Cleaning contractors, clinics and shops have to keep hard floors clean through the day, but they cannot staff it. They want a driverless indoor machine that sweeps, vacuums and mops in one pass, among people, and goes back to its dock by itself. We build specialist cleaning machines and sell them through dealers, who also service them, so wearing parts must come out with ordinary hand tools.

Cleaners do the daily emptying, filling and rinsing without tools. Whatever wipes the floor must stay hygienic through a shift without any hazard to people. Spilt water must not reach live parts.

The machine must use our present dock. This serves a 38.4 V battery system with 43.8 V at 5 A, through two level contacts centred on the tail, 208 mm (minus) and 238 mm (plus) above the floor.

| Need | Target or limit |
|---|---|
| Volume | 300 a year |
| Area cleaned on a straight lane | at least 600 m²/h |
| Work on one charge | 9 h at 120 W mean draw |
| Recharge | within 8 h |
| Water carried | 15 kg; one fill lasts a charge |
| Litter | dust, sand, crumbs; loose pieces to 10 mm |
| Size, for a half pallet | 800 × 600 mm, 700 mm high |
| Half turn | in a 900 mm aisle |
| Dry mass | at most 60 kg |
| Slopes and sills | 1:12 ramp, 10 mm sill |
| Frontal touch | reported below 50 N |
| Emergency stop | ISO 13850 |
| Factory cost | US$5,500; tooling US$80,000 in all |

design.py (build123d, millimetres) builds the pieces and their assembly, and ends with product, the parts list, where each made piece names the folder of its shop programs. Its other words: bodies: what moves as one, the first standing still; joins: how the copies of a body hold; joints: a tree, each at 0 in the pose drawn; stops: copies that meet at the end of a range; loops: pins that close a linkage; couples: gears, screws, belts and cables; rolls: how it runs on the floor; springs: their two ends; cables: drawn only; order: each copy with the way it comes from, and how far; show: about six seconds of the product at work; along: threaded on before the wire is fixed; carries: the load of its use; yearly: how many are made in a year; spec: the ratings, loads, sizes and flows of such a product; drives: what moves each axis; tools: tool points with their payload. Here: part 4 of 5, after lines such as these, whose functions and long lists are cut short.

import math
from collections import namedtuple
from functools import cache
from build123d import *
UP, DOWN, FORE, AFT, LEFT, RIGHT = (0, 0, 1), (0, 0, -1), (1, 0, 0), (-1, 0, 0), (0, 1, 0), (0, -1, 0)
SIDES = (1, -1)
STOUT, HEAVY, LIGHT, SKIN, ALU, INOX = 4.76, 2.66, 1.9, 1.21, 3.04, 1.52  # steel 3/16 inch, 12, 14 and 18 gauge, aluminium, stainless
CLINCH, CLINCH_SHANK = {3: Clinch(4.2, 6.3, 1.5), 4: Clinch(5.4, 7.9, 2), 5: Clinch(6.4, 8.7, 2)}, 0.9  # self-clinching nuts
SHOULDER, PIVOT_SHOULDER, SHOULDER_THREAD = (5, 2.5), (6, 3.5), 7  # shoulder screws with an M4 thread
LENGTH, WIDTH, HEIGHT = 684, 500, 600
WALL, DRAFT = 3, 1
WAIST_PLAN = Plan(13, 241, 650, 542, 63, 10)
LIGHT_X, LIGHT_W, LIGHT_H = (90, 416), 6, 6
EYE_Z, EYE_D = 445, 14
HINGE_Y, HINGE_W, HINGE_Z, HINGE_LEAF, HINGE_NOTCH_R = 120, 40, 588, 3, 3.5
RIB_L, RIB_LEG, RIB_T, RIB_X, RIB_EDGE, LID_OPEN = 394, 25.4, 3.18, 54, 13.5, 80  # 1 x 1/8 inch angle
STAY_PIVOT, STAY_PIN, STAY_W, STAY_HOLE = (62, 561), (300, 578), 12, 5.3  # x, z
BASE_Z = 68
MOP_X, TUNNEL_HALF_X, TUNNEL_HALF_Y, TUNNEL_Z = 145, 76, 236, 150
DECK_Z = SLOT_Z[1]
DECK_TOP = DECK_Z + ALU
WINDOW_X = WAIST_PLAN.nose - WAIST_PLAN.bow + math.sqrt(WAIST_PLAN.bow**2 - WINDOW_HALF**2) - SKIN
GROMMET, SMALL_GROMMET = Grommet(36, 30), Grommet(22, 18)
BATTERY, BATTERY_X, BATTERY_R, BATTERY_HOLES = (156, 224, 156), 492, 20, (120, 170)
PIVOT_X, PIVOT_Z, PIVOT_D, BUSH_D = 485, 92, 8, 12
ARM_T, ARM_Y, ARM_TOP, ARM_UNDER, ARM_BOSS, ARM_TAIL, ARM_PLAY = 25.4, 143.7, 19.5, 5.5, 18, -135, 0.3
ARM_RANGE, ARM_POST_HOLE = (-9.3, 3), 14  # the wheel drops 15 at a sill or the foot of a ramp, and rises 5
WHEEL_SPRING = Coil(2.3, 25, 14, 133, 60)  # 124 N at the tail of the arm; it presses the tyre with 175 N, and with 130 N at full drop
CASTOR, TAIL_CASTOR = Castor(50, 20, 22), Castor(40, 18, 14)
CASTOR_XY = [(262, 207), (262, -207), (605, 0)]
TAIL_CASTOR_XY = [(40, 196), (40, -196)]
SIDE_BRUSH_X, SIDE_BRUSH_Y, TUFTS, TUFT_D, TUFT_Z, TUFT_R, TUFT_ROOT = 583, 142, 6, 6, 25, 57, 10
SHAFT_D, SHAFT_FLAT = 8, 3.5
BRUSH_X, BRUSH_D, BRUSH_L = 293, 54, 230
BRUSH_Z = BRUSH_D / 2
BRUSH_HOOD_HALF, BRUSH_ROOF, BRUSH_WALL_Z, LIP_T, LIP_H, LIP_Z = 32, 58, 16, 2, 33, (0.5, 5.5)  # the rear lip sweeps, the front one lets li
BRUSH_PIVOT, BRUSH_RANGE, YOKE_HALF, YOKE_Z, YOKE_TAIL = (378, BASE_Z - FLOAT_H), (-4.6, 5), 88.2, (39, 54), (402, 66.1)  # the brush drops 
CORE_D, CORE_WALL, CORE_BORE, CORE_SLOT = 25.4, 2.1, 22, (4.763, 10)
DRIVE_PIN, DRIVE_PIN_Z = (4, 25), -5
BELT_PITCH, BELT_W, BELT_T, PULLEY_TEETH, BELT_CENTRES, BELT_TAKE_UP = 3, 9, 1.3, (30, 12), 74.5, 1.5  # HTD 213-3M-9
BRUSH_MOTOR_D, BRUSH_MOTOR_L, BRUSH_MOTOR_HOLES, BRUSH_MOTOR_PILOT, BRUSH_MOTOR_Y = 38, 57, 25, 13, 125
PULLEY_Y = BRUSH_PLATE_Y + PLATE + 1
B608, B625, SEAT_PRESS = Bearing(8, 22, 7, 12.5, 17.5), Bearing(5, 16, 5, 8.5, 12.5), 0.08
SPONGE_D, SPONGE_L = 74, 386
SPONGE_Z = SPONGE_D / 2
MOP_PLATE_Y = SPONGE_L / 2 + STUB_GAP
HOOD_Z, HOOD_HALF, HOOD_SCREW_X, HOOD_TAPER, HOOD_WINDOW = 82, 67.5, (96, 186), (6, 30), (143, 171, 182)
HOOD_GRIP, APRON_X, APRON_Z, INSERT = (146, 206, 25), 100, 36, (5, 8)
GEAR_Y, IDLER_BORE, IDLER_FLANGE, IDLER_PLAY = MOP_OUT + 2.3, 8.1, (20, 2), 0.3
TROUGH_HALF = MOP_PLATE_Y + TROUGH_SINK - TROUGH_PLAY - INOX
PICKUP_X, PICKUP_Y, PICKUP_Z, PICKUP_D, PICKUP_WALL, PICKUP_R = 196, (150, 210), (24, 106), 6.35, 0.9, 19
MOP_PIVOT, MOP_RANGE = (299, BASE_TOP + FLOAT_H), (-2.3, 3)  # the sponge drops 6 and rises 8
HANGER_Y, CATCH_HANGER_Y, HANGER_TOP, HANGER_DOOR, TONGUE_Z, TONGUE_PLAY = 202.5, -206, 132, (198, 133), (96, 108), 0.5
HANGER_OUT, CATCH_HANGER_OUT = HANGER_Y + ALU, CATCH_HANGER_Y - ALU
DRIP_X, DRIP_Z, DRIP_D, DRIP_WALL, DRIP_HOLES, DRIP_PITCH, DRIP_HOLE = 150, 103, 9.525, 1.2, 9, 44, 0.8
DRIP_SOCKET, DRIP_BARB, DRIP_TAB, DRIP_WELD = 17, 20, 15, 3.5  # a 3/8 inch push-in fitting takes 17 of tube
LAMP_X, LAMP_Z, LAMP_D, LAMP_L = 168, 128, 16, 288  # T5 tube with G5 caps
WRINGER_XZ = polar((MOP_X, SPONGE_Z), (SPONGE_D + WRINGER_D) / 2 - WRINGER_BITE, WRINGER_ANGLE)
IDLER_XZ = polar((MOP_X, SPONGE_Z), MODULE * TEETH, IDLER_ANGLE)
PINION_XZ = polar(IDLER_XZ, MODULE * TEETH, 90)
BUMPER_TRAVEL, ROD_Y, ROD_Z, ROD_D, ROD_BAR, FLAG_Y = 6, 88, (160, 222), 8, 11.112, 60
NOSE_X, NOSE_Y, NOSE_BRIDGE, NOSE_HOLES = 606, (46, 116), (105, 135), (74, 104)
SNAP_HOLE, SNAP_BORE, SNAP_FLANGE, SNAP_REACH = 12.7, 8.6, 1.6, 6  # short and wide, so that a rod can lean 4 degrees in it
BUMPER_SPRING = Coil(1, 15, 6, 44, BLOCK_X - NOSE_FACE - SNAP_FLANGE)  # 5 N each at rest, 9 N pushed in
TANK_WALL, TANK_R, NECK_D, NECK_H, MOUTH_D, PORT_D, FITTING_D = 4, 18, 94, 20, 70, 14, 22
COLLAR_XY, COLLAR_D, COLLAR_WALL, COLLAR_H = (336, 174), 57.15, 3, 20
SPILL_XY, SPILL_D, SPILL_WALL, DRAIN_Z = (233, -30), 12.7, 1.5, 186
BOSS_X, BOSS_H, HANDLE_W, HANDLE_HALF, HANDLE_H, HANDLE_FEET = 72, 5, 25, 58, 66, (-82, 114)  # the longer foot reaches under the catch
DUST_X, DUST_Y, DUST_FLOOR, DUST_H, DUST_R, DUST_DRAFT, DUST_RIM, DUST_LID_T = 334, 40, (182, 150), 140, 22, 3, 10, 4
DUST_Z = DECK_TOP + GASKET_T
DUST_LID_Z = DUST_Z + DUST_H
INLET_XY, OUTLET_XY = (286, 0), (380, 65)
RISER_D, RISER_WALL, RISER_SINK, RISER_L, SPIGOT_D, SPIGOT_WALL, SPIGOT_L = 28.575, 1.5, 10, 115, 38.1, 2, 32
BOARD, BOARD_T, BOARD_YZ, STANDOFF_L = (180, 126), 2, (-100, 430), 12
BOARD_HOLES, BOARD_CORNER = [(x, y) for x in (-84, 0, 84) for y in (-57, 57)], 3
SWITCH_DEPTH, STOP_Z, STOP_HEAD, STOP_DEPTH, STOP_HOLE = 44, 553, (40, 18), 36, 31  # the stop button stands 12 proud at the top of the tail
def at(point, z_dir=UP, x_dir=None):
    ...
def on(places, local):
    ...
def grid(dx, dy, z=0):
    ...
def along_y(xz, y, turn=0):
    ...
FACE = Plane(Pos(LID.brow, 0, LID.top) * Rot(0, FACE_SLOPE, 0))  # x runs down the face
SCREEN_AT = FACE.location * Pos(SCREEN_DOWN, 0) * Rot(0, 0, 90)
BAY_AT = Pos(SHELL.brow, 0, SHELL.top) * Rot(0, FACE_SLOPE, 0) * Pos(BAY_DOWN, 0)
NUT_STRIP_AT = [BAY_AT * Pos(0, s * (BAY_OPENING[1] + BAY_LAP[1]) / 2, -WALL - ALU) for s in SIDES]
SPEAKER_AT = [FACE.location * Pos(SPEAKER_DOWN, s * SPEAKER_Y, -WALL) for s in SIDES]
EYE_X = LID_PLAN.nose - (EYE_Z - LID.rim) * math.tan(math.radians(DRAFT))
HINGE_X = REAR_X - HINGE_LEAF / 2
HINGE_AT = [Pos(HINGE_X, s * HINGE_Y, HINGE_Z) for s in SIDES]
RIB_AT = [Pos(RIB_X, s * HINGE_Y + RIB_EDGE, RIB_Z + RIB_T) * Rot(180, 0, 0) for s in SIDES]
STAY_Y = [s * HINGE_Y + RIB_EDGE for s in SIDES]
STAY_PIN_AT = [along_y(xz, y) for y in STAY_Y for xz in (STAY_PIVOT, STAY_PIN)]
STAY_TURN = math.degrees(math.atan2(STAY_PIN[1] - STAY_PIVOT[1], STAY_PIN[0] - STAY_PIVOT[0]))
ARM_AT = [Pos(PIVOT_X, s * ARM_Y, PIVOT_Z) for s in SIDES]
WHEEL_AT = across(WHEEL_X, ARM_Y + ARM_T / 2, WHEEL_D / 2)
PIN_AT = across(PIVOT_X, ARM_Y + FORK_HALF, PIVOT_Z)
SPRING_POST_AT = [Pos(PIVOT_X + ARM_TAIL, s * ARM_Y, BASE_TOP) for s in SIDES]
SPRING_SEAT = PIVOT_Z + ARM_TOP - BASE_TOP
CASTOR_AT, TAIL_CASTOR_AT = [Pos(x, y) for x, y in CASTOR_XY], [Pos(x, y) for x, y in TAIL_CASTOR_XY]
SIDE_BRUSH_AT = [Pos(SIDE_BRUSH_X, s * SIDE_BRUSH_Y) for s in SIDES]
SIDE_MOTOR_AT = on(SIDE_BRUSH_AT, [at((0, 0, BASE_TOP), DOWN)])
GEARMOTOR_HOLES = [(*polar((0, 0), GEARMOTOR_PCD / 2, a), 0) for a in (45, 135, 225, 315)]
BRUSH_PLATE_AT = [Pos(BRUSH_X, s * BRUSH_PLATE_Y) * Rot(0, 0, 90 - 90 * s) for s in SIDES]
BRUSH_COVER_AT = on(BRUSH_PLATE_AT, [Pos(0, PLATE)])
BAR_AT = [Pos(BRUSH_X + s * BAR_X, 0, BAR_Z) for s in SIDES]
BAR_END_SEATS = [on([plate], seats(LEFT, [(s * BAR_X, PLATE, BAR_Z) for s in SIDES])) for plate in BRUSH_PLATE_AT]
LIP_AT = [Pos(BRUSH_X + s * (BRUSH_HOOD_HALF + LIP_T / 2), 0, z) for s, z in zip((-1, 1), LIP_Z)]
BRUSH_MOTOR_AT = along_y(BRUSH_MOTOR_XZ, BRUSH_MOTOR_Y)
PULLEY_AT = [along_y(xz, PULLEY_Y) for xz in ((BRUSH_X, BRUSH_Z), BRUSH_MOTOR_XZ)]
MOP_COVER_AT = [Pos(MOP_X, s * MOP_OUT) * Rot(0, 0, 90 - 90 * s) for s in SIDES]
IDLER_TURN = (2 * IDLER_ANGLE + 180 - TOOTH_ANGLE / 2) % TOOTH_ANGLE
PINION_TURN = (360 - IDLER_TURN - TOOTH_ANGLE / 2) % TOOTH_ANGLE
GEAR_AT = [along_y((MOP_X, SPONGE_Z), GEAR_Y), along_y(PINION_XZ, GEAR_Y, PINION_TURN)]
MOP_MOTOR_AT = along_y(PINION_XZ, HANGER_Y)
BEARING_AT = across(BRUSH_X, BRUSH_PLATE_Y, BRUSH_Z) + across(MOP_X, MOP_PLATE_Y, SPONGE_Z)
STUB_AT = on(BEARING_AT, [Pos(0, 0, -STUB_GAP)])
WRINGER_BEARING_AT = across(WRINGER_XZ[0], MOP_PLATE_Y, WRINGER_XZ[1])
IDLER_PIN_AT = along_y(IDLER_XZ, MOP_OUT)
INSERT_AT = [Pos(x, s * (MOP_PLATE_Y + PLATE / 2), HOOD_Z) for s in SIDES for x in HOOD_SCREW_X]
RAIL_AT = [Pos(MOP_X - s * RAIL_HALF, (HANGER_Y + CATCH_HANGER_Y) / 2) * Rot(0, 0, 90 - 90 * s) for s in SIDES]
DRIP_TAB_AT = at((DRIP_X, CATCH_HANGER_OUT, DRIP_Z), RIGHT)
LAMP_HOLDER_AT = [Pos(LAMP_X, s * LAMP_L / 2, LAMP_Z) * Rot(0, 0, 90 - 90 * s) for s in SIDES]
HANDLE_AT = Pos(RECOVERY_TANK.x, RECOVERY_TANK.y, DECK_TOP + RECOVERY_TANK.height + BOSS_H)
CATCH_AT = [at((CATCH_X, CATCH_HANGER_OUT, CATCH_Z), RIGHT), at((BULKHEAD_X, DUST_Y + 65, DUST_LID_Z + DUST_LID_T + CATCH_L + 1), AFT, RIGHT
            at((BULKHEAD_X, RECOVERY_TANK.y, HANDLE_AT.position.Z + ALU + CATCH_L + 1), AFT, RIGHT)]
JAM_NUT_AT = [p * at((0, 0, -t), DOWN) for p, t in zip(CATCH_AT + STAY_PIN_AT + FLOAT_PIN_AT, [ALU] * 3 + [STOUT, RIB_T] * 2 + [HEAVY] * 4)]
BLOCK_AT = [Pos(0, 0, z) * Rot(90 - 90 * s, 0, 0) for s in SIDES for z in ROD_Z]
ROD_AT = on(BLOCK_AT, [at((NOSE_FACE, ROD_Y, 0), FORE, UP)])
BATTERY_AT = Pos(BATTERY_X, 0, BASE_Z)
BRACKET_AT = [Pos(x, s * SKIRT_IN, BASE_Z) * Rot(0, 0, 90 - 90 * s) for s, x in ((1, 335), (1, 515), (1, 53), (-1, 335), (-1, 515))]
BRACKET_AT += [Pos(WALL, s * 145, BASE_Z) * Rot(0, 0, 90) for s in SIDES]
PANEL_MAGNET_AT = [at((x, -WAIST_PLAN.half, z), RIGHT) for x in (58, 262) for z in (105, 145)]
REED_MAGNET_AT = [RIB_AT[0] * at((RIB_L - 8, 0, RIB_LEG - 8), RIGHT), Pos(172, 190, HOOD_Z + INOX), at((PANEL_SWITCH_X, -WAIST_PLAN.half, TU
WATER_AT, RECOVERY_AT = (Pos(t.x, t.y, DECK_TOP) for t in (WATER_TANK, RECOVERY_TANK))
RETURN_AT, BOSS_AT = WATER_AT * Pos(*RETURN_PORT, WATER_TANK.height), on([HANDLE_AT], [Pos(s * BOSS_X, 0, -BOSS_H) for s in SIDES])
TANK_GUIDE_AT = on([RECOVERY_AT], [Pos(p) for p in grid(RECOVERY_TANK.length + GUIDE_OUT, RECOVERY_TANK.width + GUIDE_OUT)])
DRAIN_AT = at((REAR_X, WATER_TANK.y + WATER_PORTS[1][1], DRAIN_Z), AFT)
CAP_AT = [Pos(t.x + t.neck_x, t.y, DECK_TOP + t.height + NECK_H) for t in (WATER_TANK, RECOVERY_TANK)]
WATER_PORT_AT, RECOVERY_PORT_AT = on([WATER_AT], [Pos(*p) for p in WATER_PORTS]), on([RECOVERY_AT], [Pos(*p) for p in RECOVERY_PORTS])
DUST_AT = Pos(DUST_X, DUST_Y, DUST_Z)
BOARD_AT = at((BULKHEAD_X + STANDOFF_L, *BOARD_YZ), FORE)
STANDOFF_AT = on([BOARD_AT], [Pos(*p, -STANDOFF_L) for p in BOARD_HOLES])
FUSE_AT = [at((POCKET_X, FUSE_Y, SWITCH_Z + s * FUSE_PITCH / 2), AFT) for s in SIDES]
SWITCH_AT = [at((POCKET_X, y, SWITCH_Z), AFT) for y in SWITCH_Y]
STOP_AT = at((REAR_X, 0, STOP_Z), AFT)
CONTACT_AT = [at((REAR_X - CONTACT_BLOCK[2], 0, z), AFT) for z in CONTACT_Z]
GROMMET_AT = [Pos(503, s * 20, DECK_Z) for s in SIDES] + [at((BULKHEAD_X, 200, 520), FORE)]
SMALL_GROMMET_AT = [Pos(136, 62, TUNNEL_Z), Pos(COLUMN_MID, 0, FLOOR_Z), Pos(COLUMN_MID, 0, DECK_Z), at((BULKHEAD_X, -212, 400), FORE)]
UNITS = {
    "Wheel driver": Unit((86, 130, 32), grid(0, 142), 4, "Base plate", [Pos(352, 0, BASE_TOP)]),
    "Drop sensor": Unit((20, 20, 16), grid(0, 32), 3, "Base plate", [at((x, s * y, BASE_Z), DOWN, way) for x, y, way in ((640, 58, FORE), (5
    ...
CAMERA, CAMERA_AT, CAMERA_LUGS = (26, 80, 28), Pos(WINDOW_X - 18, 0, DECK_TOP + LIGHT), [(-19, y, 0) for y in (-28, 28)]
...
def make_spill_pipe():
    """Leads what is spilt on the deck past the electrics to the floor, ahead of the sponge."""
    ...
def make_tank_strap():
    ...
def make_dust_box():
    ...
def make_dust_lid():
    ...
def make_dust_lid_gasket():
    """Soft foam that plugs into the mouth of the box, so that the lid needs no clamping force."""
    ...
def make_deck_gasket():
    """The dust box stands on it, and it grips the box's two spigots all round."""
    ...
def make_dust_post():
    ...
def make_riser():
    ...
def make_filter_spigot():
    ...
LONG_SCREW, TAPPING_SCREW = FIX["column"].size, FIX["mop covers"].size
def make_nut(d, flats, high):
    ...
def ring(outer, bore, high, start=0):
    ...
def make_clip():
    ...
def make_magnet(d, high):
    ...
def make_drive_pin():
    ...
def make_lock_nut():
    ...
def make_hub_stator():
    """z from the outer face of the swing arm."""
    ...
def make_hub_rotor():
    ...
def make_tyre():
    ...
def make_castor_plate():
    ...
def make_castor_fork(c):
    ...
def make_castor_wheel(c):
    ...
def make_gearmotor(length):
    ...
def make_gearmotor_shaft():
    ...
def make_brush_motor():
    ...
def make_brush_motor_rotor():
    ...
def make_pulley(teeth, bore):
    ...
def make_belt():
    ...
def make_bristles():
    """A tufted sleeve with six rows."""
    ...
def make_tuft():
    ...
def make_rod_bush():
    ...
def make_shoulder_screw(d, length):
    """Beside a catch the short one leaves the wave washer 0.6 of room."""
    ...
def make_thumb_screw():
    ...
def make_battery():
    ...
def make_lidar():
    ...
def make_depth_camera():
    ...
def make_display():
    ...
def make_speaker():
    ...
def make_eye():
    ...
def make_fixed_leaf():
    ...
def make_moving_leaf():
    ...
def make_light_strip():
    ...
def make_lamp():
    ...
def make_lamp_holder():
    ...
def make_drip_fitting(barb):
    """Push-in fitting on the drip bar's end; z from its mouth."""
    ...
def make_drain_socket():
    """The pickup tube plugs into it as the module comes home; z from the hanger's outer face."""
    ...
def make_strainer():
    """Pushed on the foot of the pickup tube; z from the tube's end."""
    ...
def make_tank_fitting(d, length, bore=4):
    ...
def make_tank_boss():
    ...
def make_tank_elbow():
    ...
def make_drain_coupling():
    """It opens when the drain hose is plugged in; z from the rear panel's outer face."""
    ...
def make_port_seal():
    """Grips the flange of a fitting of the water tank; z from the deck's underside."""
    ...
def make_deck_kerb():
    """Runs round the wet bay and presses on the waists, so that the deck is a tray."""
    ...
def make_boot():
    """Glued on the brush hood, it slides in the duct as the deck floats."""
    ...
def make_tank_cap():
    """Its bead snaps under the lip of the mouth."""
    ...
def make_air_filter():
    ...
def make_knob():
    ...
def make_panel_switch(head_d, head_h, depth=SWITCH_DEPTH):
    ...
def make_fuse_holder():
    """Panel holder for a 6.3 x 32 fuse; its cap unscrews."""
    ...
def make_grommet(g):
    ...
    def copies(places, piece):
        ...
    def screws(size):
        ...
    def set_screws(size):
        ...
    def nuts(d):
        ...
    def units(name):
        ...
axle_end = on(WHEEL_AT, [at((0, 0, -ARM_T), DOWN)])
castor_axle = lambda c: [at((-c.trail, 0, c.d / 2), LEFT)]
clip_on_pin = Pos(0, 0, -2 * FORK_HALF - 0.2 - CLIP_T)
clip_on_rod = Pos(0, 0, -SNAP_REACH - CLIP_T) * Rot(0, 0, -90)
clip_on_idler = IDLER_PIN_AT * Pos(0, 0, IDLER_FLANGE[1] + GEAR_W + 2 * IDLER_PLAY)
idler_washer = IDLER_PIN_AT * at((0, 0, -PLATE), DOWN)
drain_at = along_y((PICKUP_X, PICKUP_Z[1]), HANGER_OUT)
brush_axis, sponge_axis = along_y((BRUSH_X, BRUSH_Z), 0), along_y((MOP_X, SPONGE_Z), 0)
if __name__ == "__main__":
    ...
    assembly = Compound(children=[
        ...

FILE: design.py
        make_camera_bracket(),  # Camera bracket-1
        Pos(WINDOW_X, 0, 0) * make_camera_window(),  # Camera window-1
        make_left_waist(),  # Left waist-1
        make_right_waist(),  # Right waist-1
        *copies([Pos(0, s * (WAIST_PLAN.half + LIGHT_W / 2), 0) for s in SIDES], make_light_strip()),  # Light strip
        make_upper_shell(),  # Upper shell-1
        BAY_AT * make_bay_cover(),  # Bay cover-1
        *copies(NUT_STRIP_AT, make_nut_strip()),  # Nut strip
        make_left_skirt(),  # Left skirt-1
        make_right_skirt(),  # Right skirt-1
        make_rear_skirt(),  # Rear skirt-1
        make_mop_panel(),  # Mop panel-1
        *copies(BRACKET_AT, make_skirt_bracket()),  # Skirt bracket
        *copies(PANEL_MAGNET_AT + REED_MAGNET_AT, make_magnet(15, 6)),  # Magnet
        make_lid(),  # Lid-1
        *copies(RIB_AT, make_lid_rib()),  # Lid rib
        *copies([Pos(0, y) for y in STAY_Y], make_stay_bracket()),  # Stay bracket
        *copies([along_y(STAY_PIVOT, y + 0.3, STAY_TURN) for y in STAY_Y], make_lid_stay()),  # Lid stay
        *copies(HINGE_AT, make_fixed_leaf()),  # Hinge fixed leaf
        *copies(HINGE_AT, make_moving_leaf()),  # Hinge moving leaf
        SCREEN_AT * make_bezel(),  # Bezel-1
        SCREEN_AT * make_display(),  # Display-1
        *copies(SPEAKER_AT, make_speaker()),  # Speaker
        at((EYE_X, 0, EYE_Z), FORE) * make_eye(),  # Eye camera-1
        make_bumper(),  # Bumper-1
        make_rubbing_strip(),  # Rubbing strip-1
        *copies(BLOCK_AT, make_bumper_block()),  # Bumper block
        *copies(ROD_AT, make_bumper_rod()),  # Bumper rod
        *copies(ROD_AT, make_rod_bush()),  # Rod bush
        *copies(on(ROD_AT, [Pos(0, 0, SNAP_FLANGE)]), make_bumper_spring()),  # Bumper spring
        *copies(ARM_AT, make_pivot_fork()),  # Pivot fork
        *copies(ARM_AT, make_swing_arm()),  # Swing arm
        *copies(on(ARM_AT, [at((0, 0, 0), LEFT)]), ring(BUSH_D, PIVOT_D, 25, -12.5)),  # Pivot bush

        *copies(PIN_AT, make_pivot_pin()),  # Pivot pin
        *copies(on(PIN_AT, [clip_on_pin]) + on(ROD_AT, [clip_on_rod]) + [clip_on_idler], make_clip()),  # Clip
        *copies(SPRING_POST_AT, make_spring_post()),  # Spring post
        *copies(SPRING_POST_AT, make_bump_stop()),  # Bump stop
        *copies(on(SPRING_POST_AT, [Pos(0, 0, SPRING_SEAT)]), make_wheel_spring()),  # Wheel spring
        *copies(WHEEL_AT, make_hub_stator()),  # Hub motor stator
        *copies(WHEEL_AT, make_hub_rotor()),  # Hub motor rotor
        *copies(WHEEL_AT, make_tyre()),  # Tyre
        *copies(axle_end, ring(24, 13, 2.5)),  # Axle washer
        *copies(on(axle_end, [Pos(0, 0, 2.5)]) + on([drain_at, DRAIN_AT], [at((0, 0, -ALU), DOWN, LEFT)]), make_nut(12, 18, 6)),  # Thin nut
        *copies(CASTOR_AT, make_castor_plate()),  # Castor plate
        *copies(CASTOR_AT, make_castor_fork(CASTOR)),  # Castor fork
        *copies(on(CASTOR_AT, castor_axle(CASTOR)), make_castor_wheel(CASTOR)),  # Castor wheel
        *copies(TAIL_CASTOR_AT, make_castor_plate()),  # Tail castor plate
        *copies(TAIL_CASTOR_AT, make_castor_fork(TAIL_CASTOR)),  # Tail castor fork
        *copies(on(TAIL_CASTOR_AT, castor_axle(TAIL_CASTOR)), make_castor_wheel(TAIL_CASTOR)),  # Tail castor wheel
        *copies(SIDE_MOTOR_AT, make_gearmotor(78)),  # Side brush motor
        *copies(SIDE_MOTOR_AT, make_gearmotor_shaft()),  # Side brush motor shaft
        *copies(SIDE_BRUSH_AT, make_side_brush_hub()),  # Side brush hub
        *copies(on(SIDE_BRUSH_AT, [Rot(0, 0, k * 360 / TUFTS) for k in range(TUFTS)]), make_tuft()),  # Tuft
        make_brush_hood(),  # Brush hood-1
        *copies(LIP_AT, make_brush_lip()),  # Brush lip
        *copies(BAR_AT, make_brush_bar()),  # Brush bar
        make_brush_yoke(),  # Brush yoke-1
        Pos(*INLET_XY, BRUSH_ROOF) * make_boot(),  # Boot-1
        *copies(BAR_END_SEATS[1], make_thumb_screw()),  # Thumb screw
        *copies(BRUSH_PLATE_AT, make_brush_plate()),  # Brush plate
        *copies(BRUSH_COVER_AT, make_brush_cover()),  # Brush cover
        brush_axis * make_brush_core(),  # Brush core-1
        brush_axis * make_bristles(),  # Brush sleeve-1
        *copies(STUB_AT[::2], make_drive_stub()),  # Drive stub
        *copies(on(STUB_AT[::2], [at((0, -DRIVE_PIN[1] / 2, DRIVE_PIN_Z), LEFT)]), make_drive_pin()),  # Drive pin
        *copies(STUB_AT[1::2], make_idle_stub()),  # Idle stub
        *copies(BEARING_AT, ring(B608.inner_ring, B608.bore, B608.width)),  # Bearing inner
        *copies(BEARING_AT, ring(B608.outer, B608.inner_ring, B608.width)),  # Bearing outer
        make_motor_bracket(),  # Motor bracket-1
        BRUSH_MOTOR_AT * make_brush_motor(),  # Brush motor-1
        BRUSH_MOTOR_AT * make_brush_motor_rotor(),  # Brush motor rotor-1
        PULLEY_AT[0] * make_pulley(PULLEY_TEETH[0], SHAFT_D),  # Brush pulley-1
        PULLEY_AT[1] * make_pulley(PULLEY_TEETH[1], 5),  # Motor pulley-1
        Pos(BRUSH_X, PULLEY_Y + 1.5, BRUSH_Z) * make_belt(),  # Belt-1
        Pos(*INLET_XY, BASE_Z) * make_duct(),  # Duct-1
        *copies(RAIL_AT, make_rail()),  # Rail
        make_drive_hanger(),  # Drive hanger-1
        make_catch_hanger(),  # Catch hanger-1
        MOP_MOTOR_AT * make_gearmotor(98),  # Mop motor-1
        along_y(PINION_XZ, HANGER_Y, PINION_TURN) * make_gearmotor_shaft(),  # Mop motor shaft-1
        *copies(GEAR_AT, make_gear()),  # Gear
        along_y(IDLER_XZ, GEAR_Y, IDLER_TURN) * make_idler(),  # Idler-1
        IDLER_PIN_AT * make_idler_pin(),  # Idler pin-1
        idler_washer * ring(12, 6.4, 1.6),  # Idler washer-1
        idler_washer * Pos(0, 0, 1.6) * make_lock_nut(),  # Lock nut-1
        Pos(DRIP_X, 0, DRIP_Z) * make_drip_bar(),  # Drip bar-1
        DRIP_TAB_AT * make_drip_tab(),  # Drip tab-1
        along_y((DRIP_X, DRIP_Z), HANGER_OUT) * make_drip_fitting(True),  # Drip elbow-1
        DRIP_TAB_AT * Pos(0, 0, INOX + DRIP_WELD) * make_drip_fitting(False),  # Drip end cap-1
        drain_at * make_drain_socket(),  # Drain socket-1
        make_reflector(),  # Reflector-1
        *copies(LAMP_HOLDER_AT, make_lamp_holder()),  # Lamp holder
        Pos(LAMP_X, 0, LAMP_Z) * make_lamp(),  # UVC lamp-1
        *copies(CATCH_AT, make_turn_catch()),  # Turn catch
        *copies(on(CATCH_AT, [Pos(0, 0, LIGHT)]), ring(10, 5.3, 0.5)),  # Wave washer
        *copies(CATCH_AT + STAY_PIN_AT, make_shoulder_screw(*SHOULDER)),  # Shoulder screw
        *copies(JAM_NUT_AT, make_nut(4, 7, 2)),  # Jam nut
        Pos(0, MOP_PLATE_Y, 0) * make_left_mop_plate(),  # Left mop plate-1
        Pos(0, -MOP_PLATE_Y, 0) * make_right_mop_plate(),  # Right mop plate-1
        *copies(MOP_COVER_AT, make_mop_cover()),  # Mop cover
        make_mop_hood(),  # Mop hood-1
        make_mop_apron(),  # Mop apron-1
        *copies(INSERT_AT, ring(INSERT[0], 4, INSERT[1], -INSERT[1])),  # Insert
        make_trough(),  # Trough-1
        *copies([Pos(0, s * (TROUGH_HALF + INOX / 2)) for s in SIDES], make_trough_end()),  # Trough end
        make_pickup_tube(),  # Pickup tube-1
        Pos(PICKUP_X, PICKUP_Y[0], PICKUP_Z[0]) * make_strainer(),  # Strainer-1
        sponge_axis * make_sponge_core(),  # Sponge core-1
        sponge_axis * ring(SPONGE_D, CORE_D + 0.1, SPONGE_L, -SPONGE_L / 2),  # Sponge-1
        along_y(WRINGER_XZ, 0) * make_wringer(),  # Wringer-1
        *copies(WRINGER_BEARING_AT, ring(B625.inner_ring, B625.bore, B625.width)),  # Wringer bearing inner
        *copies(WRINGER_BEARING_AT, ring(B625.outer, B625.inner_ring, B625.width)),  # Wringer bearing outer
        WATER_AT * make_water_tank(),  # Water tank-1
        RECOVERY_AT * make_recovery_tank(),  # Recovery tank-1
        *copies(CAP_AT, make_tank_cap()),  # Tank cap
        WATER_PORT_AT[0] * make_tank_fitting(6, 18),  # Tank barb-1
        WATER_PORT_AT[1] * make_tank_fitting(10, 22, 7),  # Drain barb-1
        RETURN_AT * make_tank_elbow(),  # Tank elbow-1
        DRAIN_AT * make_drain_coupling(),  # Drain coupling-1
        *copies(on(WATER_PORT_AT, [Pos(0, 0, -ALU)]), make_port_seal()),  # Port seal
        make_deck_kerb(),  # Deck kerb-1
        Pos(*COLLAR_XY, DECK_Z) * make_hose_collar(),  # Hose collar-1
        Pos(*SPILL_XY, BASE_Z - 4) * make_spill_pipe(),  # Spill pipe-1
        *copies(BOSS_AT, make_tank_boss()),  # Tank boss
        HANDLE_AT * make_tank_handle(),  # Tank handle-1
        *copies(TANK_GUIDE_AT, make_tank_guide()),  # Tank guide
        *copies(RECOVERY_PORT_AT, make_tank_fitting(12, 23)),  # Tank plug
        make_tank_strap(),  # Tank strap-1
        DUST_AT * make_dust_box(),  # Dust box-1
        Pos(DUST_X, DUST_Y, DUST_LID_Z) * make_dust_lid(),  # Dust lid-1
        Pos(DUST_X, DUST_Y, DUST_LID_Z) * make_dust_lid_gasket(),  # Dust lid gasket-1
        Pos(DUST_X, DUST_Y, DECK_TOP) * make_deck_gasket(),  # Deck gasket-1
        DUST_AT * Pos(0, 0, WALL) * make_dust_post(),  # Dust post-1
        Pos(DUST_X, DUST_Y, DUST_LID_Z + DUST_LID_T) * make_knob(),  # Dust lid knob-1
        Pos(*INLET_XY, DUST_Z - RISER_SINK) * make_riser(),  # Riser-1
        Pos(*OUTLET_XY, DUST_Z - RISER_SINK) * make_filter_spigot(),  # Filter spigot-1
        Pos(*OUTLET_XY, DUST_Z + WALL) * make_air_filter(),  # Air filter-1
        *units("Blower"),  # Blower
        *units("Water filter"),  # Water filter
        *units("Tank socket"),  # Tank socket
        *units("Pump"),  # Pump
        BATTERY_AT * make_battery(),  # Battery-1
        *units("Wheel driver"),  # Wheel driver
        *units("Converter"),  # Converter
        *units("Contactor"),  # Contactor
        *copies(FUSE_AT, make_fuse_holder()),  # Fuse holder
        *copies(on(FUSE_AT, [at((0, 0, -LIGHT), DOWN)]), make_nut(12, 18, 6)),  # Holder nut
        *units("Terminal block"),  # Terminal block
        *units("Lamp ballast"),  # Lamp ballast
        *units("Computer"),  # Computer
        *units("Drop sensor"),  # Drop sensor
        *units("Tail drop sensor"),  # Tail drop sensor
        *units("Level sensor"),  # Level sensor
        *units("Full sensor"),  # Full sensor
        *units("Lid switch"),  # Lid switch
        *units("Module switch"),  # Module switch
        *units("Panel switch"),  # Panel switch
        *units("Dock receiver"),  # Dock receiver
        *units("Bumper switch"),  # Bumper switch
        LIDAR_AT * make_lidar(),  # Lidar-1
        CAMERA_AT * make_depth_camera(),  # Depth camera-1
        BOARD_AT * make_control_board(),  # Control board-1
        *copies(STANDOFF_AT, ring(4.2, 3, STANDOFF_L)),  # Standoff
        make_switch_pocket(),  # Switch pocket-1
        STOP_AT * make_panel_switch(*STOP_HEAD, STOP_DEPTH),  # Stop button-1
        SWITCH_AT[0] * make_panel_switch(24, 16),  # Start button-1
        SWITCH_AT[1] * make_panel_switch(24, 16),  # Main switch-1
        *copies(on(SWITCH_AT, [at((0, 0, -LIGHT), DOWN)]) + [STOP_AT * at((0, 0, -ALU), DOWN)], ring(27, 22, 6)),  # Switch ring
        make_contact_block(),  # Contact block-1
        *copies(CONTACT_AT, make_charging_contact()),  # Charging contact
        *copies(GROMMET_AT, make_grommet(GROMMET)),  # Grommet
        *copies(SMALL_GROMMET_AT, make_grommet(SMALL_GROMMET)),  # Small grommet
        *nuts(3),  # Clinch nut M3
        *nuts(4),  # Clinch nut M4
        *nuts(5),  # Clinch nut M5
        *screws("M3x6"),  # Screw M3x6
        *screws("M3x8"),  # Screw M3x8
        *screws("M3x10"),  # Screw M3x10
        *screws("M3x12"),  # Screw M3x12
        *screws("M4x5"),  # Screw M4x5
        *screws("M4x6"),  # Screw M4x6
        *screws("M4x8"),  # Screw M4x8
        *screws("M4x10"),  # Screw M4x10
        *screws("M4x12"),  # Screw M4x12
        *screws("M4x16"),  # Screw M4x16
        *screws("M4x20"),  # Screw M4x20
        *screws("M4x60"),  # Screw M4x60
        *screws("M5x8"),  # Screw M5x8
        *screws("M5x10"),  # Screw M5x10
        *screws("M5x12"),  # Screw M5x12
        *screws("3.5x9.5"),  # Screw 3.5x9.5
        *set_screws("M3x4"),  # Set screw M3x4
        *set_screws("M4x6"),  # Set screw M4x6
        *set_screws("M4x8"),  # Set screw M4x8
        *set_screws("M6x10"),  # Set screw M6x10
    ])


# ================================================================ product
def made(name, material, finish, **more):
    return {name: {"folder": name.lower().replace(" ", "_"), "material": material, "finish": finish, **more}}


def bought(name, sold_as, finish, grams, material="ABS", **more):
    return {name: {"bought": sold_as, "finish": finish, "grams": grams, "material": material, **more}}


def thread(male, d, pitch, start, end):
    return {"male": male, "d": d, "pitch": pitch, "from": list(start), "to": list(end)}


def tapped_face(points, depth):
    return [thread(False, 3, 0.5, p, (p[0], p[1], -depth)) for p in points]


def n(name, *numbers):
    return [f"{name}-{k}" for k in numbers]


def fixed_by(key):
    """Names of the screws of one fixing."""
    if key in GRUB:
        size, group = GRUB[key]
        return n(f"Set screw {size}", *range(1, len(group) + 1))
    size, keys = FIX[key].size, list(FIX)
    first = sum(len(FIX[k].seats) for k in keys[: keys.index(key)] if FIX[k].size == size)
    return n(f"Screw {size}", *range(first + 1, first + 1 + len(FIX[key].seats)))


def put(names, way=None, travel=60, **more):
    names = [names] if isinstance(names, str) else names
    return {"put": names, **({"from": [round(v, 4) for v in way], "travel": travel} if way else {}), **more}


def drive_in(key, which=slice(None)):
    """One step for each direction from which the screws of a fixing go in."""
    size, group = GRUB.get(key) or FIX[key][:2]
    ways = {}
    for name, seat in list(zip(fixed_by(key), group))[which]:
        ways.setdefault(tuple(round(v, 4) + 0 for v in seat.z_axis.direction), []).append(name)
    return [put(names, way, 130 if size == TAPPING_SCREW else thread_of(size)[1] + 2) for way, names in ways.items()]


def mount(name, travel=60):
    places = UNITS[name].places
    return [put(n(name, *range(1, len(places) + 1)), places[0].z_axis.direction, travel), *drive_in(name)]


def group(name, *steps):
    return {"group": name, "steps": list(steps)}


NUTS = {f"Clinch nut M{d}-{k}": nut for d in CLINCH for k, nut in enumerate(clinch_nuts(d), 1)}


def with_nuts(sheet):
    """A sheet, and the steps that press its clinch nuts in."""
    ways = {}
    for name, (place, host) in NUTS.items():
        if host == sheet:
            ways.setdefault(tuple(round(v, 4) + 0 for v in place.z_axis.direction), []).append(name)
    return [put(sheet), *[put(names, way, 5) for way, names in ways.items()]]


def put_with_nuts(sheet, way):
    return [group(sheet.lower(), *with_nuts(sheet)), put(f"@{sheet.lower()}", way)]


def hinge(name, parent, body, point, axis, **more):
    return {"name": name, "type": "hinge", "on": parent, "moves": body, "at": list(point), "axis": list(axis), **more}


def slide(name, body, point, axis, travel, parent="frame", **more):
    return {"name": name, "type": "slide", "on": parent, "moves": body, "at": list(point), "axis": list(axis), "range": [0, travel], **more}


STEEL, THIN_STEEL, SHEET_ALU, BAR_ALU, STAINLESS, TURNED_STEEL = "mild steel S235", "steel DC01", "aluminium 5052-H32", "aluminium 6061-T6", "stainless steel 304", "stainless steel 303"
WHITE, BLACK, BLACK_PAINT, GREY = "#f2f2f2 plastic", "#232323 plastic", "#2a2a2a paint", "#8d9296 plastic"
HUB_MOTOR = "hub servo motor 5.5 inch 36 V 150 W, 5.5 N m, 1024 line encoder, spring-applied brake 6 N m, IP54"
SIDE_MOTOR = "DC gear motor 36 mm 24 V 6 W, 27:1, 150 rpm"
MOP_MOTOR = "DC gear motor 36 mm 24 V 30 W, 51:1, 110 rpm"
BRUSH_MOTOR = "DC motor 555 24 V 30 W, 2500 rpm"
HINGE = "friction torque hinge 40 mm, 4.5 N m"
SWIVEL, TAIL_SWIVEL = "swivel castor 50 mm, 40 kg", "swivel castor 40 mm, 30 kg"
SIDE_NAMES = ((1, "left", LEFT), (2, "right", RIGHT))
OUT_OF_FACE = tuple(FACE.z_dir)
STANDOFFS = n("Standoff", *range(1, len(BOARD_HOLES) + 1))
GUIDES = range(1, len(ROD_AT) + 1)
ROD_CLIPS = [f"Clip-{k + len(PIN_AT)}" for k in GUIDES]
IDLER_CLIP = f"Clip-{len(PIN_AT) + len(ROD_AT) + 1}"

pieces = {}

for entry in [
    *[made(k, "ABS", WHITE) for k in ("Upper shell", "Lid", "Bumper", "Left skirt", "Right skirt", "Rear skirt", "Mop panel", "Bay cover")],
    *[made(k, STEEL, BLACK_PAINT) for k in ("Base plate", "Battery tray", "Tunnel", "Slot wall", "Camera bracket", "Switch pocket")],
    *[made(k, STEEL, "zinc steel") for k in ("Pivot fork", "Motor bracket", "Skirt bracket", "Stay bracket", "Lid stay", "Float bracket")],
    *[made(k, THIN_STEEL, BLACK_PAINT) for k in ("Left waist", "Right waist", "Tank strap")],
    *[made(k, SHEET_ALU, BLACK_PAINT) for k in ("Rear panel", "Deck", "Bulkhead", "Slot floor", "Lidar plate", "Nose frame", "Brush hood", "Brush yoke")],
    *[made(k, BAR_ALU, "aluminium") for k in ("Deck post", "Dust post", "Lid rib", "Swing arm", "Spring post", "Gear", "Brush core", "Sponge core", "Brush bar", "Tank guide")],
    *[made(k, STAINLESS, "stainless steel") for k in ("Mop hood", "Mop apron", "Trough", "Trough end", "Pickup tube", "Drip bar", "Drip tab")],
    *[made(k, TURNED_STEEL, "stainless steel") for k in ("Pivot pin", "Drive stub", "Idle stub", "Wringer")],
    *[made(k, "ABS", BLACK) for k in ("Side brush hub", "Brush plate", "Brush cover", "Left mop plate", "Right mop plate", "Mop cover", "Bumper block", "Contact block")],
    *[made(k, "ABS", GREY) for k in ("Dust box", "Duct", "Riser", "Filter spigot", "Hose collar", "Spill pipe")],
    *[made(k, "acrylic", BLACK) for k in ("Bezel",)],
    *[made(k, "foam", "black foam") for k in ("Dust lid gasket", "Deck gasket")],
    *[made(k, "rubber EPDM", "black rubber") for k in ("Brush lip", "Bump stop")],
    *[made(k, "spring steel", "zinc steel") for k in ("Wheel spring", "Bumper spring")],
    made("Water tank", "HDPE", "#cfe3ef plastic"),
    made("Recovery tank", "HDPE", "#70767b plastic"),
    made("Bumper rod", TURNED_STEEL, "stainless steel", threads=[thread(True, 6, 1, (0, 0, bumper_rod_profile()[-1][1]), (0, 0, bumper_rod_profile()[-3][1]))]),
    made("Idler pin", TURNED_STEEL, "stainless steel", threads=[thread(True, 6, 1, (0, 0, idler_pin_profile()[0][1]), (0, 0, idler_pin_profile()[2][1]))]),
    made("Camera window", "acrylic", "#3a3a3c plastic"),
    made("Dust lid", "acrylic", "clear"),
    made("Rubbing strip", "rubber EPDM", "#48484a rubber"),
    made("Column", "aluminium 6063-T6", BLACK_PAINT),
    made("Rail", "acetal (POM)", WHITE),
    made("Idler", "acetal (POM)", WHITE),
    *[made(k, SHEET_ALU, "aluminium") for k in ("Reflector", "Drive hanger", "Catch hanger", "Nut strip", "Tank handle")],
    *[made(k, "brass C260", "nickel") for k in ("Charging contact", "Turn catch")],
    made("Control board", "FR4", "green"),
    bought("Hub motor stator", HUB_MOTOR, "steel", 1600, "steel", threads=[thread(True, 12, 1.75, (0, 0, -ARM_T - 12), (0, 0, 1 - ARM_T))]),
    bought("Hub motor rotor", HUB_MOTOR, "#d4d4d4 paint", 900, "aluminium"),
    bought("Tyre", HUB_MOTOR, "black rubber", 200, "rubber"),
    *[bought(f"{k} {part}", sold_as, finish, grams, material) for k, sold_as in (("Castor", SWIVEL), ("Tail castor", TAIL_SWIVEL))
      for part, finish, grams, material in (("plate", "zinc steel", 55, "steel"), ("fork", "#cfcfcf paint", 65, "steel"), ("wheel", BLACK, 40, "PA6"))],
    bought("Side brush motor", SIDE_MOTOR, "steel", 270, "steel", threads=tapped_face(GEARMOTOR_HOLES, 8)),
    bought("Side brush motor shaft", SIDE_MOTOR, "steel", 20, "steel"),
    bought("Mop motor", MOP_MOTOR, "steel", 430, "steel", threads=tapped_face(GEARMOTOR_HOLES, 8)),
    bought("Mop motor shaft", MOP_MOTOR, "steel", 20, "steel"),
    bought("Brush motor", BRUSH_MOTOR, "steel", 170, "steel", threads=tapped_face(grid(BRUSH_MOTOR_HOLES, 0), 6)),
    bought("Brush motor rotor", BRUSH_MOTOR, "steel", 90, "steel"),
    *[bought(k, f"timing pulley HTD 3M, {teeth} teeth, {bore} bore", "aluminium", grams, "aluminium", threads=[thread(False, 3, 0.5, (bore / 2 + 4, 0, BELT_W + 5), (bore / 2, 0, BELT_W + 5))])
      for k, teeth, bore, grams in (("Brush pulley", PULLEY_TEETH[0], SHAFT_D, 40), ("Motor pulley", PULLEY_TEETH[1], 5, 6))],
    bought("Belt", "timing belt HTD 213-3M-9", "black rubber", 6, "rubber"),
    bought("Brush sleeve", "roller brush sleeve 54 x 230, nylon bristles", "#b23a2e plastic", 95, "PA6"),
    bought("Tuft", "nylon bristle tuft 6 mm, pre-curved to R48", "#d8d8d8 plastic", 2, "PA6"),
    bought("Sponge", "PVA sponge sleeve 74 x 386", "#dfe3e6 foam", 210, "foam"),
    bought("Pivot bush", "sintered bronze bush 8 x 12 x 25", "bronze", 11, "sintered bronze"),
    bought("Rod bush", "snap-in nylon bush for a 12.7 hole, 8.6 bore", WHITE, 1, "PA6"),
    bought("Pivot screw", "stainless shoulder screw 6 x 3.5, M4 x 7", "stainless steel", 3, STAINLESS, threads=[thread(True, 4, 0.7, (0, 0, -SHOULDER_THREAD), (0, 0, 0))]),
    bought("Thumb screw", "stainless knurled thumb screw DIN 464 M4 x 20", "stainless steel", 9, STAINLESS, threads=[thread(True, 4, 0.7, (0, 0, -20), (0, 0, 0))]),
    bought("Boot", "closed-cell EPDM foam tube 31 x 22, 21 long", "black foam", 1, "foam"),
    bought("Deck kerb", "self-adhesive closed-cell EPDM foam strip 6 x 6", "black foam", 10, "foam"),
    bought("Port seal", "EPDM sealing grommet for a 28 hole, 21 bore", "black rubber", 2, "rubber EPDM"),
    bought("Shoulder screw", "stainless shoulder screw 5 x 2.5, M4 x 7", "stainless steel", 3, STAINLESS, threads=[thread(True, 4, 0.7, (0, 0, -SHOULDER_THREAD), (0, 0, 0))]),
    bought("Hinge fixed leaf", HINGE, "stainless steel", 50, STAINLESS),
    bought("Hinge moving leaf", HINGE, "stainless steel", 35, STAINLESS),
    bought("Light strip", "side-bend LED light strip 6 x 6, blue, 24 V 3 W", "#8fe6ff plastic", 16, "silicone"),
    bought("Display", "7 inch IPS touch display 1024 x 600, 5 V 3 W", "#140c0c plastic", 230, "glass"),
    bought("Speaker", "loudspeaker 52 mm 4 ohm 3 W", "#9a9a9a plastic", 35),
    bought("Eye camera", "USB camera module 5 V 1 W, 14 mm lens", BLACK, 6),
    bought("Lidar", "2D lidar 25 m, 5 V 2.5 W", BLACK, 170),
    bought("Depth camera", "3D depth camera, USB 5 V 2.5 W", BLACK, 90),
    bought("Battery", "LiFePO4 battery 38.4 V 25 Ah with BMS protection, fuse, thermistor and a keyed plug for power and charge", BLACK_PAINT, 8800, "steel",
           threads=[thread(False, 5, 0.8, p, (p[0], p[1], 10)) for p in grid(*BATTERY_HOLES)]),
    bought("Wheel driver", "dual hub servo driver 24-48 V 2 x 15 A with two brake outputs, CAN, IP54", "aluminium", 400, "aluminium"),
    bought("Converter", "potted DC-DC converter 36 V to 24 V 20 A, IP67", "aluminium", 320, "aluminium"),
    bought("Contactor", "sealed two-pole DC contactor 48 V 30 A with auxiliary contact, coil 24 V 2 W", BLACK, 120),
    bought("Fuse holder", "panel fuse holder 6.3 x 32 with its fuse (20 A, 8 A), 125 V DC", BLACK, 14, threads=[thread(True, 12, 1, (0, 0, -12), (0, 0, 0))]),
    bought("Terminal block", "covered distribution block, plus and minus rails, 40 A", GREY, 55),
    bought("Lamp ballast", "potted UV lamp ballast 24 V 16 W, IP65", WHITE, 70),
    bought("UVC lamp", "UVC lamp T5 G5 16 W", "#c9c2f2 plastic", 30, "glass"),
    bought("Lamp holder", "lamp holder G5", WHITE, 6, "PBT-GF30"),
    bought("Pump", "peristaltic pump 24 V 5 W, 0.15 L/min", BLACK, 170, "PP"),
    bought("Blower", "brushless blower 24 V 30 W, 2.3 kPa", BLACK, 380, "PA6"),
    bought("Water filter", "canister filter with screw lid, 20 micron cartridge and 0.5 bar bypass", "#4b8fd1 plastic", 190, "PP"),
    bought("Tank socket", "self-closing coupling socket 12 mm, EPDM seals and panel gasket", WHITE, 22, "acetal (POM)"),
    bought("Tank plug", "self-closing coupling plug 12 mm, spin-weld", WHITE, 5, "HDPE"),
    bought("Tank barb", "hose barb 6 mm, spin-weld", WHITE, 3, "HDPE"),
    bought("Drain barb", "hose barb 10 mm, spin-weld", WHITE, 4, "HDPE"),
    bought("Tank elbow", "elbow hose barb 6 mm, spin-weld", WHITE, 4, "HDPE"),
    bought("Tank boss", "blind boss with M5 insert, spin-weld", WHITE, 4, "HDPE", threads=[thread(False, 5, 0.8, (0, 0, BOSS_H), (0, 0, 1.2 - TANK_WALL))]),
    bought("Drain coupling", "self-closing panel coupling M12 with 10 mm barb, EPDM seals", WHITE, 10, "acetal (POM)", threads=[thread(True, 12, 1.75, (0, 0, -12), (0, 0, 0))]),
    bought("Tank cap", "vented push-in tank cap 70 mm with grip", "#2f6fb3 plastic", 30, "TPE"),
    bought("Drip elbow", "push-in elbow 3/8 inch to 6 mm barb", WHITE, 6, "acetal (POM)"),
    bought("Drip end cap", "push-in end cap 3/8 inch", WHITE, 5, "acetal (POM)"),
    bought("Strainer", "stainless push-on strainer cap with 1 mm holes for 1/4 inch tube", "stainless steel", 5, STAINLESS),
    bought("Drain socket", "blind-mate elbow socket for 1/4 inch tube, EPDM seal", WHITE, 8, "acetal (POM)", threads=[thread(True, 12, 1.75, (0, 0, -10), (0, 0, 0))]),
    bought("Air filter", "pleated air filter cartridge 72 x 106 with rubber collar", WHITE, 55, "foam"),
    bought("Dust lid knob", "knob 36 mm with M5 x 16 stud", BLACK, 18, "PA6", threads=[thread(True, 5, 0.8, (0, 0, -16), (0, 0, 0))]),
    bought("Computer", "fanless navigation computer 24 V 15 W with Wi-Fi and IMU", "#33373b paint", 650, "aluminium"),
    *[bought(k, "ultrasonic drop sensor 5 V", BLACK, 12) for k in ("Drop sensor", "Tail drop sensor")],
    *[bought(k, "capacitive liquid level sensor 5 V", WHITE, 10) for k in ("Level sensor", "Full sensor")],
    *[bought(k, "reed switch 1 A with lugs", BLACK, 4) for k in ("Lid switch", "Panel switch", "Module switch")],
    bought("Dock receiver", "infrared dock receiver 5 V", BLACK, 15),
    bought("Bumper switch", "slotted optical switch 5 V, 5 mm gap", BLACK, 5),
    *[bought(k, sold_as, finish, 45, threads=[thread(True, 22, 1, (0, 0, -14), (0, 0, 0))])
      for k, sold_as, finish in (("Stop button", "latching emergency stop switch 22 mm, NC 10 A", "#c8201a plastic"), ("Start button", "push button 22 mm, NO 3 A", "#2e7d32 plastic"),
                                 ("Main switch", "latching main switch 22 mm, 48 V 25 A", BLACK))],
    bought("Switch ring", "lock ring M22 x 1", BLACK, 3, threads=[thread(False, 22, 1, (0, 0, 0), (0, 0, 6))]),
    bought("Grommet", "open grommet 36 x 30", "black rubber", 3, "rubber"),
    bought("Small grommet", "open grommet 22 x 18", "black rubber", 2, "rubber"),
    {f"Clinch nut M{d}": {"bought": f"CLINCH M{d}"} for d in CLINCH},
    # the ball bearings are stainless and sealed on both sides
    {k: {"bought": sold_as} for k, sold_as in {
        "Magnet": "MAGNET 15x6", "Jam nut": "ISO4035 M4", "Holder nut": "ISO4035 M12x1", "Clip": "DIN6799 6", "Axle washer": "ISO7089 M12", "Thin nut": "ISO4035 M12", "Wave washer": "DIN137 M5",
        "Drive pin": "ISO2338 {}x{}".format(*DRIVE_PIN), "Insert": f"INSERT M4x{INSERT[1]}", "Idler washer": "ISO7089 M6", "Lock nut": "ISO7040 M6",
        "Bearing inner": "BEARING 608", "Bearing outer": "BEARING 608", "Wringer bearing inner": "BEARING 625", "Wringer bearing outer": "BEARING 625", "Standoff": f"STANDOFF M3x{STANDOFF_L}"}.items()},
    {f"Screw {f.size}": {"bought": {LONG_SCREW: "ISO4762", TAPPING_SCREW: "TAPPING"}.get(f.size, "ISO7380") + f" {f.size}", "finish": "stainless steel"} for f in FIX.values()},
    {f"Set screw {size}": {"bought": f"ISO4026 {size}", "finish": "stainless steel"} for size, _ in GRUB.values()},
]:
    pieces |= entry

bodies = {
    "frame": ["Base plate-1"],
    "brush deck": ["Brush hood-1", *[nut for nut, (_, sheet) in NUTS.items() if sheet == "Brush hood-1"], "Brush yoke-1", "Boot-1", "Motor bracket-1", "Brush motor-1", "Belt-1",
                   *[copy for name in ("Brush lip", "Brush bar", "Brush plate", "Brush cover", "Thumb screw", "Bearing outer") for copy in n(name, 1, 2)],
                   *[screw for key in ("front bar", "rear bar", "brush plate", "brush covers", "motor bracket", "brush motor") for screw in fixed_by(key)]],
    "roller brush": ["Brush core-1", "Brush sleeve-1", "Drive stub-1", "Drive pin-1", "Idle stub-1", *n("Bearing inner", 1, 2), "Brush pulley-1", fixed_by("pulleys")[0]],
    "brush motor": ["Brush motor rotor-1", "Motor pulley-1", fixed_by("pulleys")[1]],
    "mop carrier": ["Drive hanger-1", "Catch hanger-1", *n("Rail", 1, 2), "Mop motor-1", "Drip bar-1", "Drip tab-1", "Drip elbow-1", "Drip end cap-1", "Drain socket-1", "Thin nut-3", "Module switch-1",
                    "Shoulder screw-1", "Jam nut-1", "Wave washer-1", *[screw for key in ("drive hanger", "catch hanger", "mop motor", "drip tab", "Module switch") for screw in fixed_by(key)]],
    "mop module": ["Left mop plate-1", "Right mop plate-1", *n("Mop cover", 1, 2), "Mop hood-1", "Mop apron-1", "Trough-1", *n("Trough end", 1, 2), "Pickup tube-1", "Strainer-1", "Magnet-6", *n("Insert", 1, 2, 3, 4),
                   "Idler pin-1", "Idler washer-1", "Lock nut-1", IDLER_CLIP, *n("Bearing outer", 3, 4), *n("Wringer bearing outer", 1, 2), *fixed_by("mop hood"), *fixed_by("mop covers")],
    "sponge": ["Sponge core-1", "Sponge-1", "Drive stub-2", "Drive pin-2", "Idle stub-2", *n("Bearing inner", 3, 4), "Gear-1", fixed_by("gears")[0]],
    "wringer": ["Wringer-1", *n("Wringer bearing inner", 1, 2)],
    "idler": ["Idler-1"],
    "mop motor": ["Mop motor shaft-1", "Gear-2", fixed_by("gears")[1]],
    "bumper": ["Bumper-1", "Rubbing strip-1", *n("Bumper block", *GUIDES), *n("Bumper rod", *GUIDES), *ROD_CLIPS],
    "lid": ["Lid-1", *n("Lid rib", 1, 2), *n("Hinge moving leaf", 1, 2), *fixed_by("ribs"), "Bezel-1", "Display-1", *n("Speaker", 1, 2), "Eye camera-1", "Magnet-5", *n("Shoulder screw", 5, 7), *n("Jam nut", 5, 7)],
    "left stay": ["Lid stay-1"],
    "right stay": ["Lid stay-2"],
    "mop panel": ["Mop panel-1", *n("Magnet", 1, 2, 3, 4, 7)],
    "mop catch": ["Turn catch-1"],
    "dust catch": ["Turn catch-2"],
    "tank catch": ["Turn catch-3"],
    "dust box": ["Dust box-1", "Dust lid-1", "Dust lid gasket-1", "Dust post-1", "Dust lid knob-1", "Riser-1", "Filter spigot-1", "Air filter-1", *fixed_by("dust post")],
    "recovery tank": ["Recovery tank-1", "Tank cap-2", *n("Tank plug", 1, 2), *n("Tank boss", 1, 2), "Tank handle-1", *fixed_by("handle")],
}
joints = [
    hinge("brush deck", "frame", "brush deck", (BRUSH_PIVOT[0], 0, BRUSH_PIVOT[1]), LEFT, range=list(BRUSH_RANGE), holds_by="load"),  # the floor carries it
    hinge("roller brush", "brush deck", "roller brush", (BRUSH_X, 0, BRUSH_Z), LEFT),
    hinge("brush motor", "brush deck", "brush motor", xyz(BRUSH_MOTOR_AT), LEFT),
    slide("mop panel", "mop panel", (MOP_X, -WIDTH / 2, 110), RIGHT, 500, loose=True, holds_by=["Magnet-1", "Right waist-1"]),  # four magnets hold it; it is pulled off and laid aside
    hinge("mop carrier", "frame", "mop carrier", (MOP_PIVOT[0], 0, MOP_PIVOT[1]), LEFT, range=list(MOP_RANGE), holds_by="load"),  # the floor carries it
    hinge("mop catch", "mop carrier", "mop catch", xyz(CATCH_AT[0]), LEFT, range=[-22, 137.5], holds_by=["Wave washer-1", "Turn catch-1"]),
    slide("mop module", "mop module", (MOP_X, 0, HOOD_Z), RIGHT, 490, "mop carrier", comes_out=True, after={"mop catch": 90}),
    hinge("sponge", "mop module", "sponge", (MOP_X, 0, SPONGE_Z), RIGHT),
    hinge("wringer", "mop module", "wringer", (WRINGER_XZ[0], 0, WRINGER_XZ[1]), RIGHT),
    hinge("idler", "mop module", "idler", (IDLER_XZ[0], GEAR_Y, IDLER_XZ[1]), RIGHT),
    hinge("mop motor", "mop carrier", "mop motor", xyz(MOP_MOTOR_AT), RIGHT),
    slide("bumper", "bumper", (NOSE_X, 0, sum(ROD_Z) / 2), AFT, BUMPER_TRAVEL),  # it floats on its four rods: a knock off centre tips it about the far clips
    hinge("lid", "frame", "lid", (HINGE_X, 0, HINGE_Z), RIGHT, range=[0, LID_OPEN], holds_by=["Hinge fixed leaf-1", "Hinge moving leaf-1"]),
    *[hinge(f"{side} stay", "frame", f"{side} stay", xyz(STAY_PIN_AT[2 * k - 2]), RIGHT) for k, side, _ in SIDE_NAMES],
    hinge("dust catch", "frame", "dust catch", xyz(CATCH_AT[1]), FORE, holds_by=["Wave washer-2", "Turn catch-2"]),
    hinge("tank catch", "frame", "tank catch", xyz(CATCH_AT[2]), FORE, range=[-97, 97], holds_by=["Wave washer-3", "Turn catch-3"]),
    # box and tank stand in their seals under a catch each, and are lifted out by hand
    slide("dust box", "dust box", xyz(DUST_AT), UP, 300, comes_out=True, holds_by="hand", after={"lid": LID_OPEN, "dust catch": 90}),
    slide("recovery tank", "recovery tank", xyz(RECOVERY_AT), UP, 310, comes_out=True, holds_by="hand", after={"lid": LID_OPEN, "tank catch": 90}),
]
drives = [
    {"joint": "roller brush", "by": ["Brush motor-1", "Brush motor rotor-1"], "rated": 0.2, "peak": 0.7, "speed": 6000},
    {"joint": "sponge", "by": ["Mop motor-1", "Mop motor shaft-1"], "rated": 1.45, "peak": 4, "speed": 660},
]
stops = [
    {"joint": "bumper", "at": 0, "between": ["Clip-3", "Rod bush-1"]},
    {"joint": "bumper", "at": BUMPER_TRAVEL, "between": ["Bumper rod-1", "Rod bush-1"]},
    {"joint": "mop module", "at": 0, "between": ["Mop hood-1", "Rail-1"]},
    *[{"joint": "mop carrier", "at": end, "between": ["Drive hanger-1", "Tunnel-1"]} for end in MOP_RANGE],
    *[{"joint": "brush deck", "at": end, "between": [piece, "Base plate-1"]} for end, piece in zip(BRUSH_RANGE, ("Brush yoke-1", "Brush hood-1"))],
    {"joint": "lid", "at": 0, "between": ["Lid-1", "Upper shell-1"]},
]
springs = [{"copy": f"Bumper spring-{k}", "from": ["frame", xyz(rod * Pos(0, 0, SNAP_FLANGE))], "to": ["bumper", xyz(rod * Pos(0, 0, SNAP_FLANGE + BUMPER_SPRING.fitted))]} for k, rod in enumerate(ROD_AT, 1)]
rolling, loops = [], []
for k, side, outward in SIDE_NAMES:
    s = outward[1]
    bodies[f"{side} arm"] = [f"Swing arm-{k}", f"Pivot bush-{k}", f"Hub motor stator-{k}", f"Axle washer-{k}", f"Thin nut-{k}", fixed_by("axles")[k - 1]]
    bodies[f"{side} wheel"] = [f"Hub motor rotor-{k}", f"Tyre-{k}"]
    bodies[f"{side} side brush"] = [f"Side brush motor shaft-{k}", f"Side brush hub-{k}", fixed_by("hubs")[k - 1], *n("Tuft", *range(TUFTS * (k - 1) + 1, TUFTS * k + 1))]
    joints += [
        hinge(f"{side} suspension", "frame", f"{side} arm", xyz(ARM_AT[k - 1]), LEFT, range=list(ARM_RANGE)),
        hinge(f"{side} wheel", f"{side} arm", f"{side} wheel", xyz(WHEEL_AT[k - 1]), LEFT),
        hinge(f"{side} side brush", "frame", f"{side} side brush", (SIDE_BRUSH_X, s * SIDE_BRUSH_Y, BASE_Z), (0, 0, -s)),
    ]
    drives += [
        {"joint": f"{side} wheel", "by": [f"Hub motor stator-{k}", f"Hub motor rotor-{k}"], "rated": 5.5, "peak": 16, "speed": 410, "brake": True},
        {"joint": f"{side} side brush", "by": [f"Side brush motor-{k}", f"Side brush motor shaft-{k}"], "rated": 0.25, "peak": 0.9, "speed": 900},
    ]
    stops += [{"joint": f"{side} suspension", "at": end, "between": [f"Swing arm-{k}", f"{other}-{k}"]} for end, other in zip(ARM_RANGE, ("Bump stop", "Spring post"))]
    stops.append({"joint": "lid", "at": LID_OPEN, "between": [f"Shoulder screw-{2 * k + 3}", f"Lid stay-{k}"]})
    seat, (pivot, pin) = SPRING_POST_AT[k - 1] * Pos(0, 0, SPRING_SEAT), STAY_PIN_AT[2 * k - 2: 2 * k]
    springs.append({"copy": f"Wheel spring-{k}", "from": [f"{side} arm", xyz(seat)], "to": ["frame", xyz(seat * Pos(0, 0, WHEEL_SPRING.fitted))]})
    loops.append({"between": [f"{side} stay", "lid"], "at": list(xyz(pin)), "axis": list(RIGHT), "type": "slot", "along": list(pin.position - pivot.position)})
    rolling.append([f"{side} wheel", f"Tyre-{k}"])
for kind, c, spots in (("Castor", CASTOR, CASTOR_XY), ("Tail castor", TAIL_CASTOR, TAIL_CASTOR_XY)):
    for k, (x, y) in enumerate(spots, 1):
        name = f"{kind.lower()} {k}"
        bodies |= {f"{name} fork": [f"{kind} fork-{k}"], f"{name} wheel": [f"{kind} wheel-{k}"]}
        joints += [hinge(f"{name} swivel", "frame", f"{name} fork", (x, y, BASE_Z), UP), hinge(f"{name} wheel", f"{name} fork", f"{name} wheel", (x - c.trail, y, c.d / 2), LEFT)]
        rolling.append([f"{name} wheel", f"{kind} wheel-{k}"])
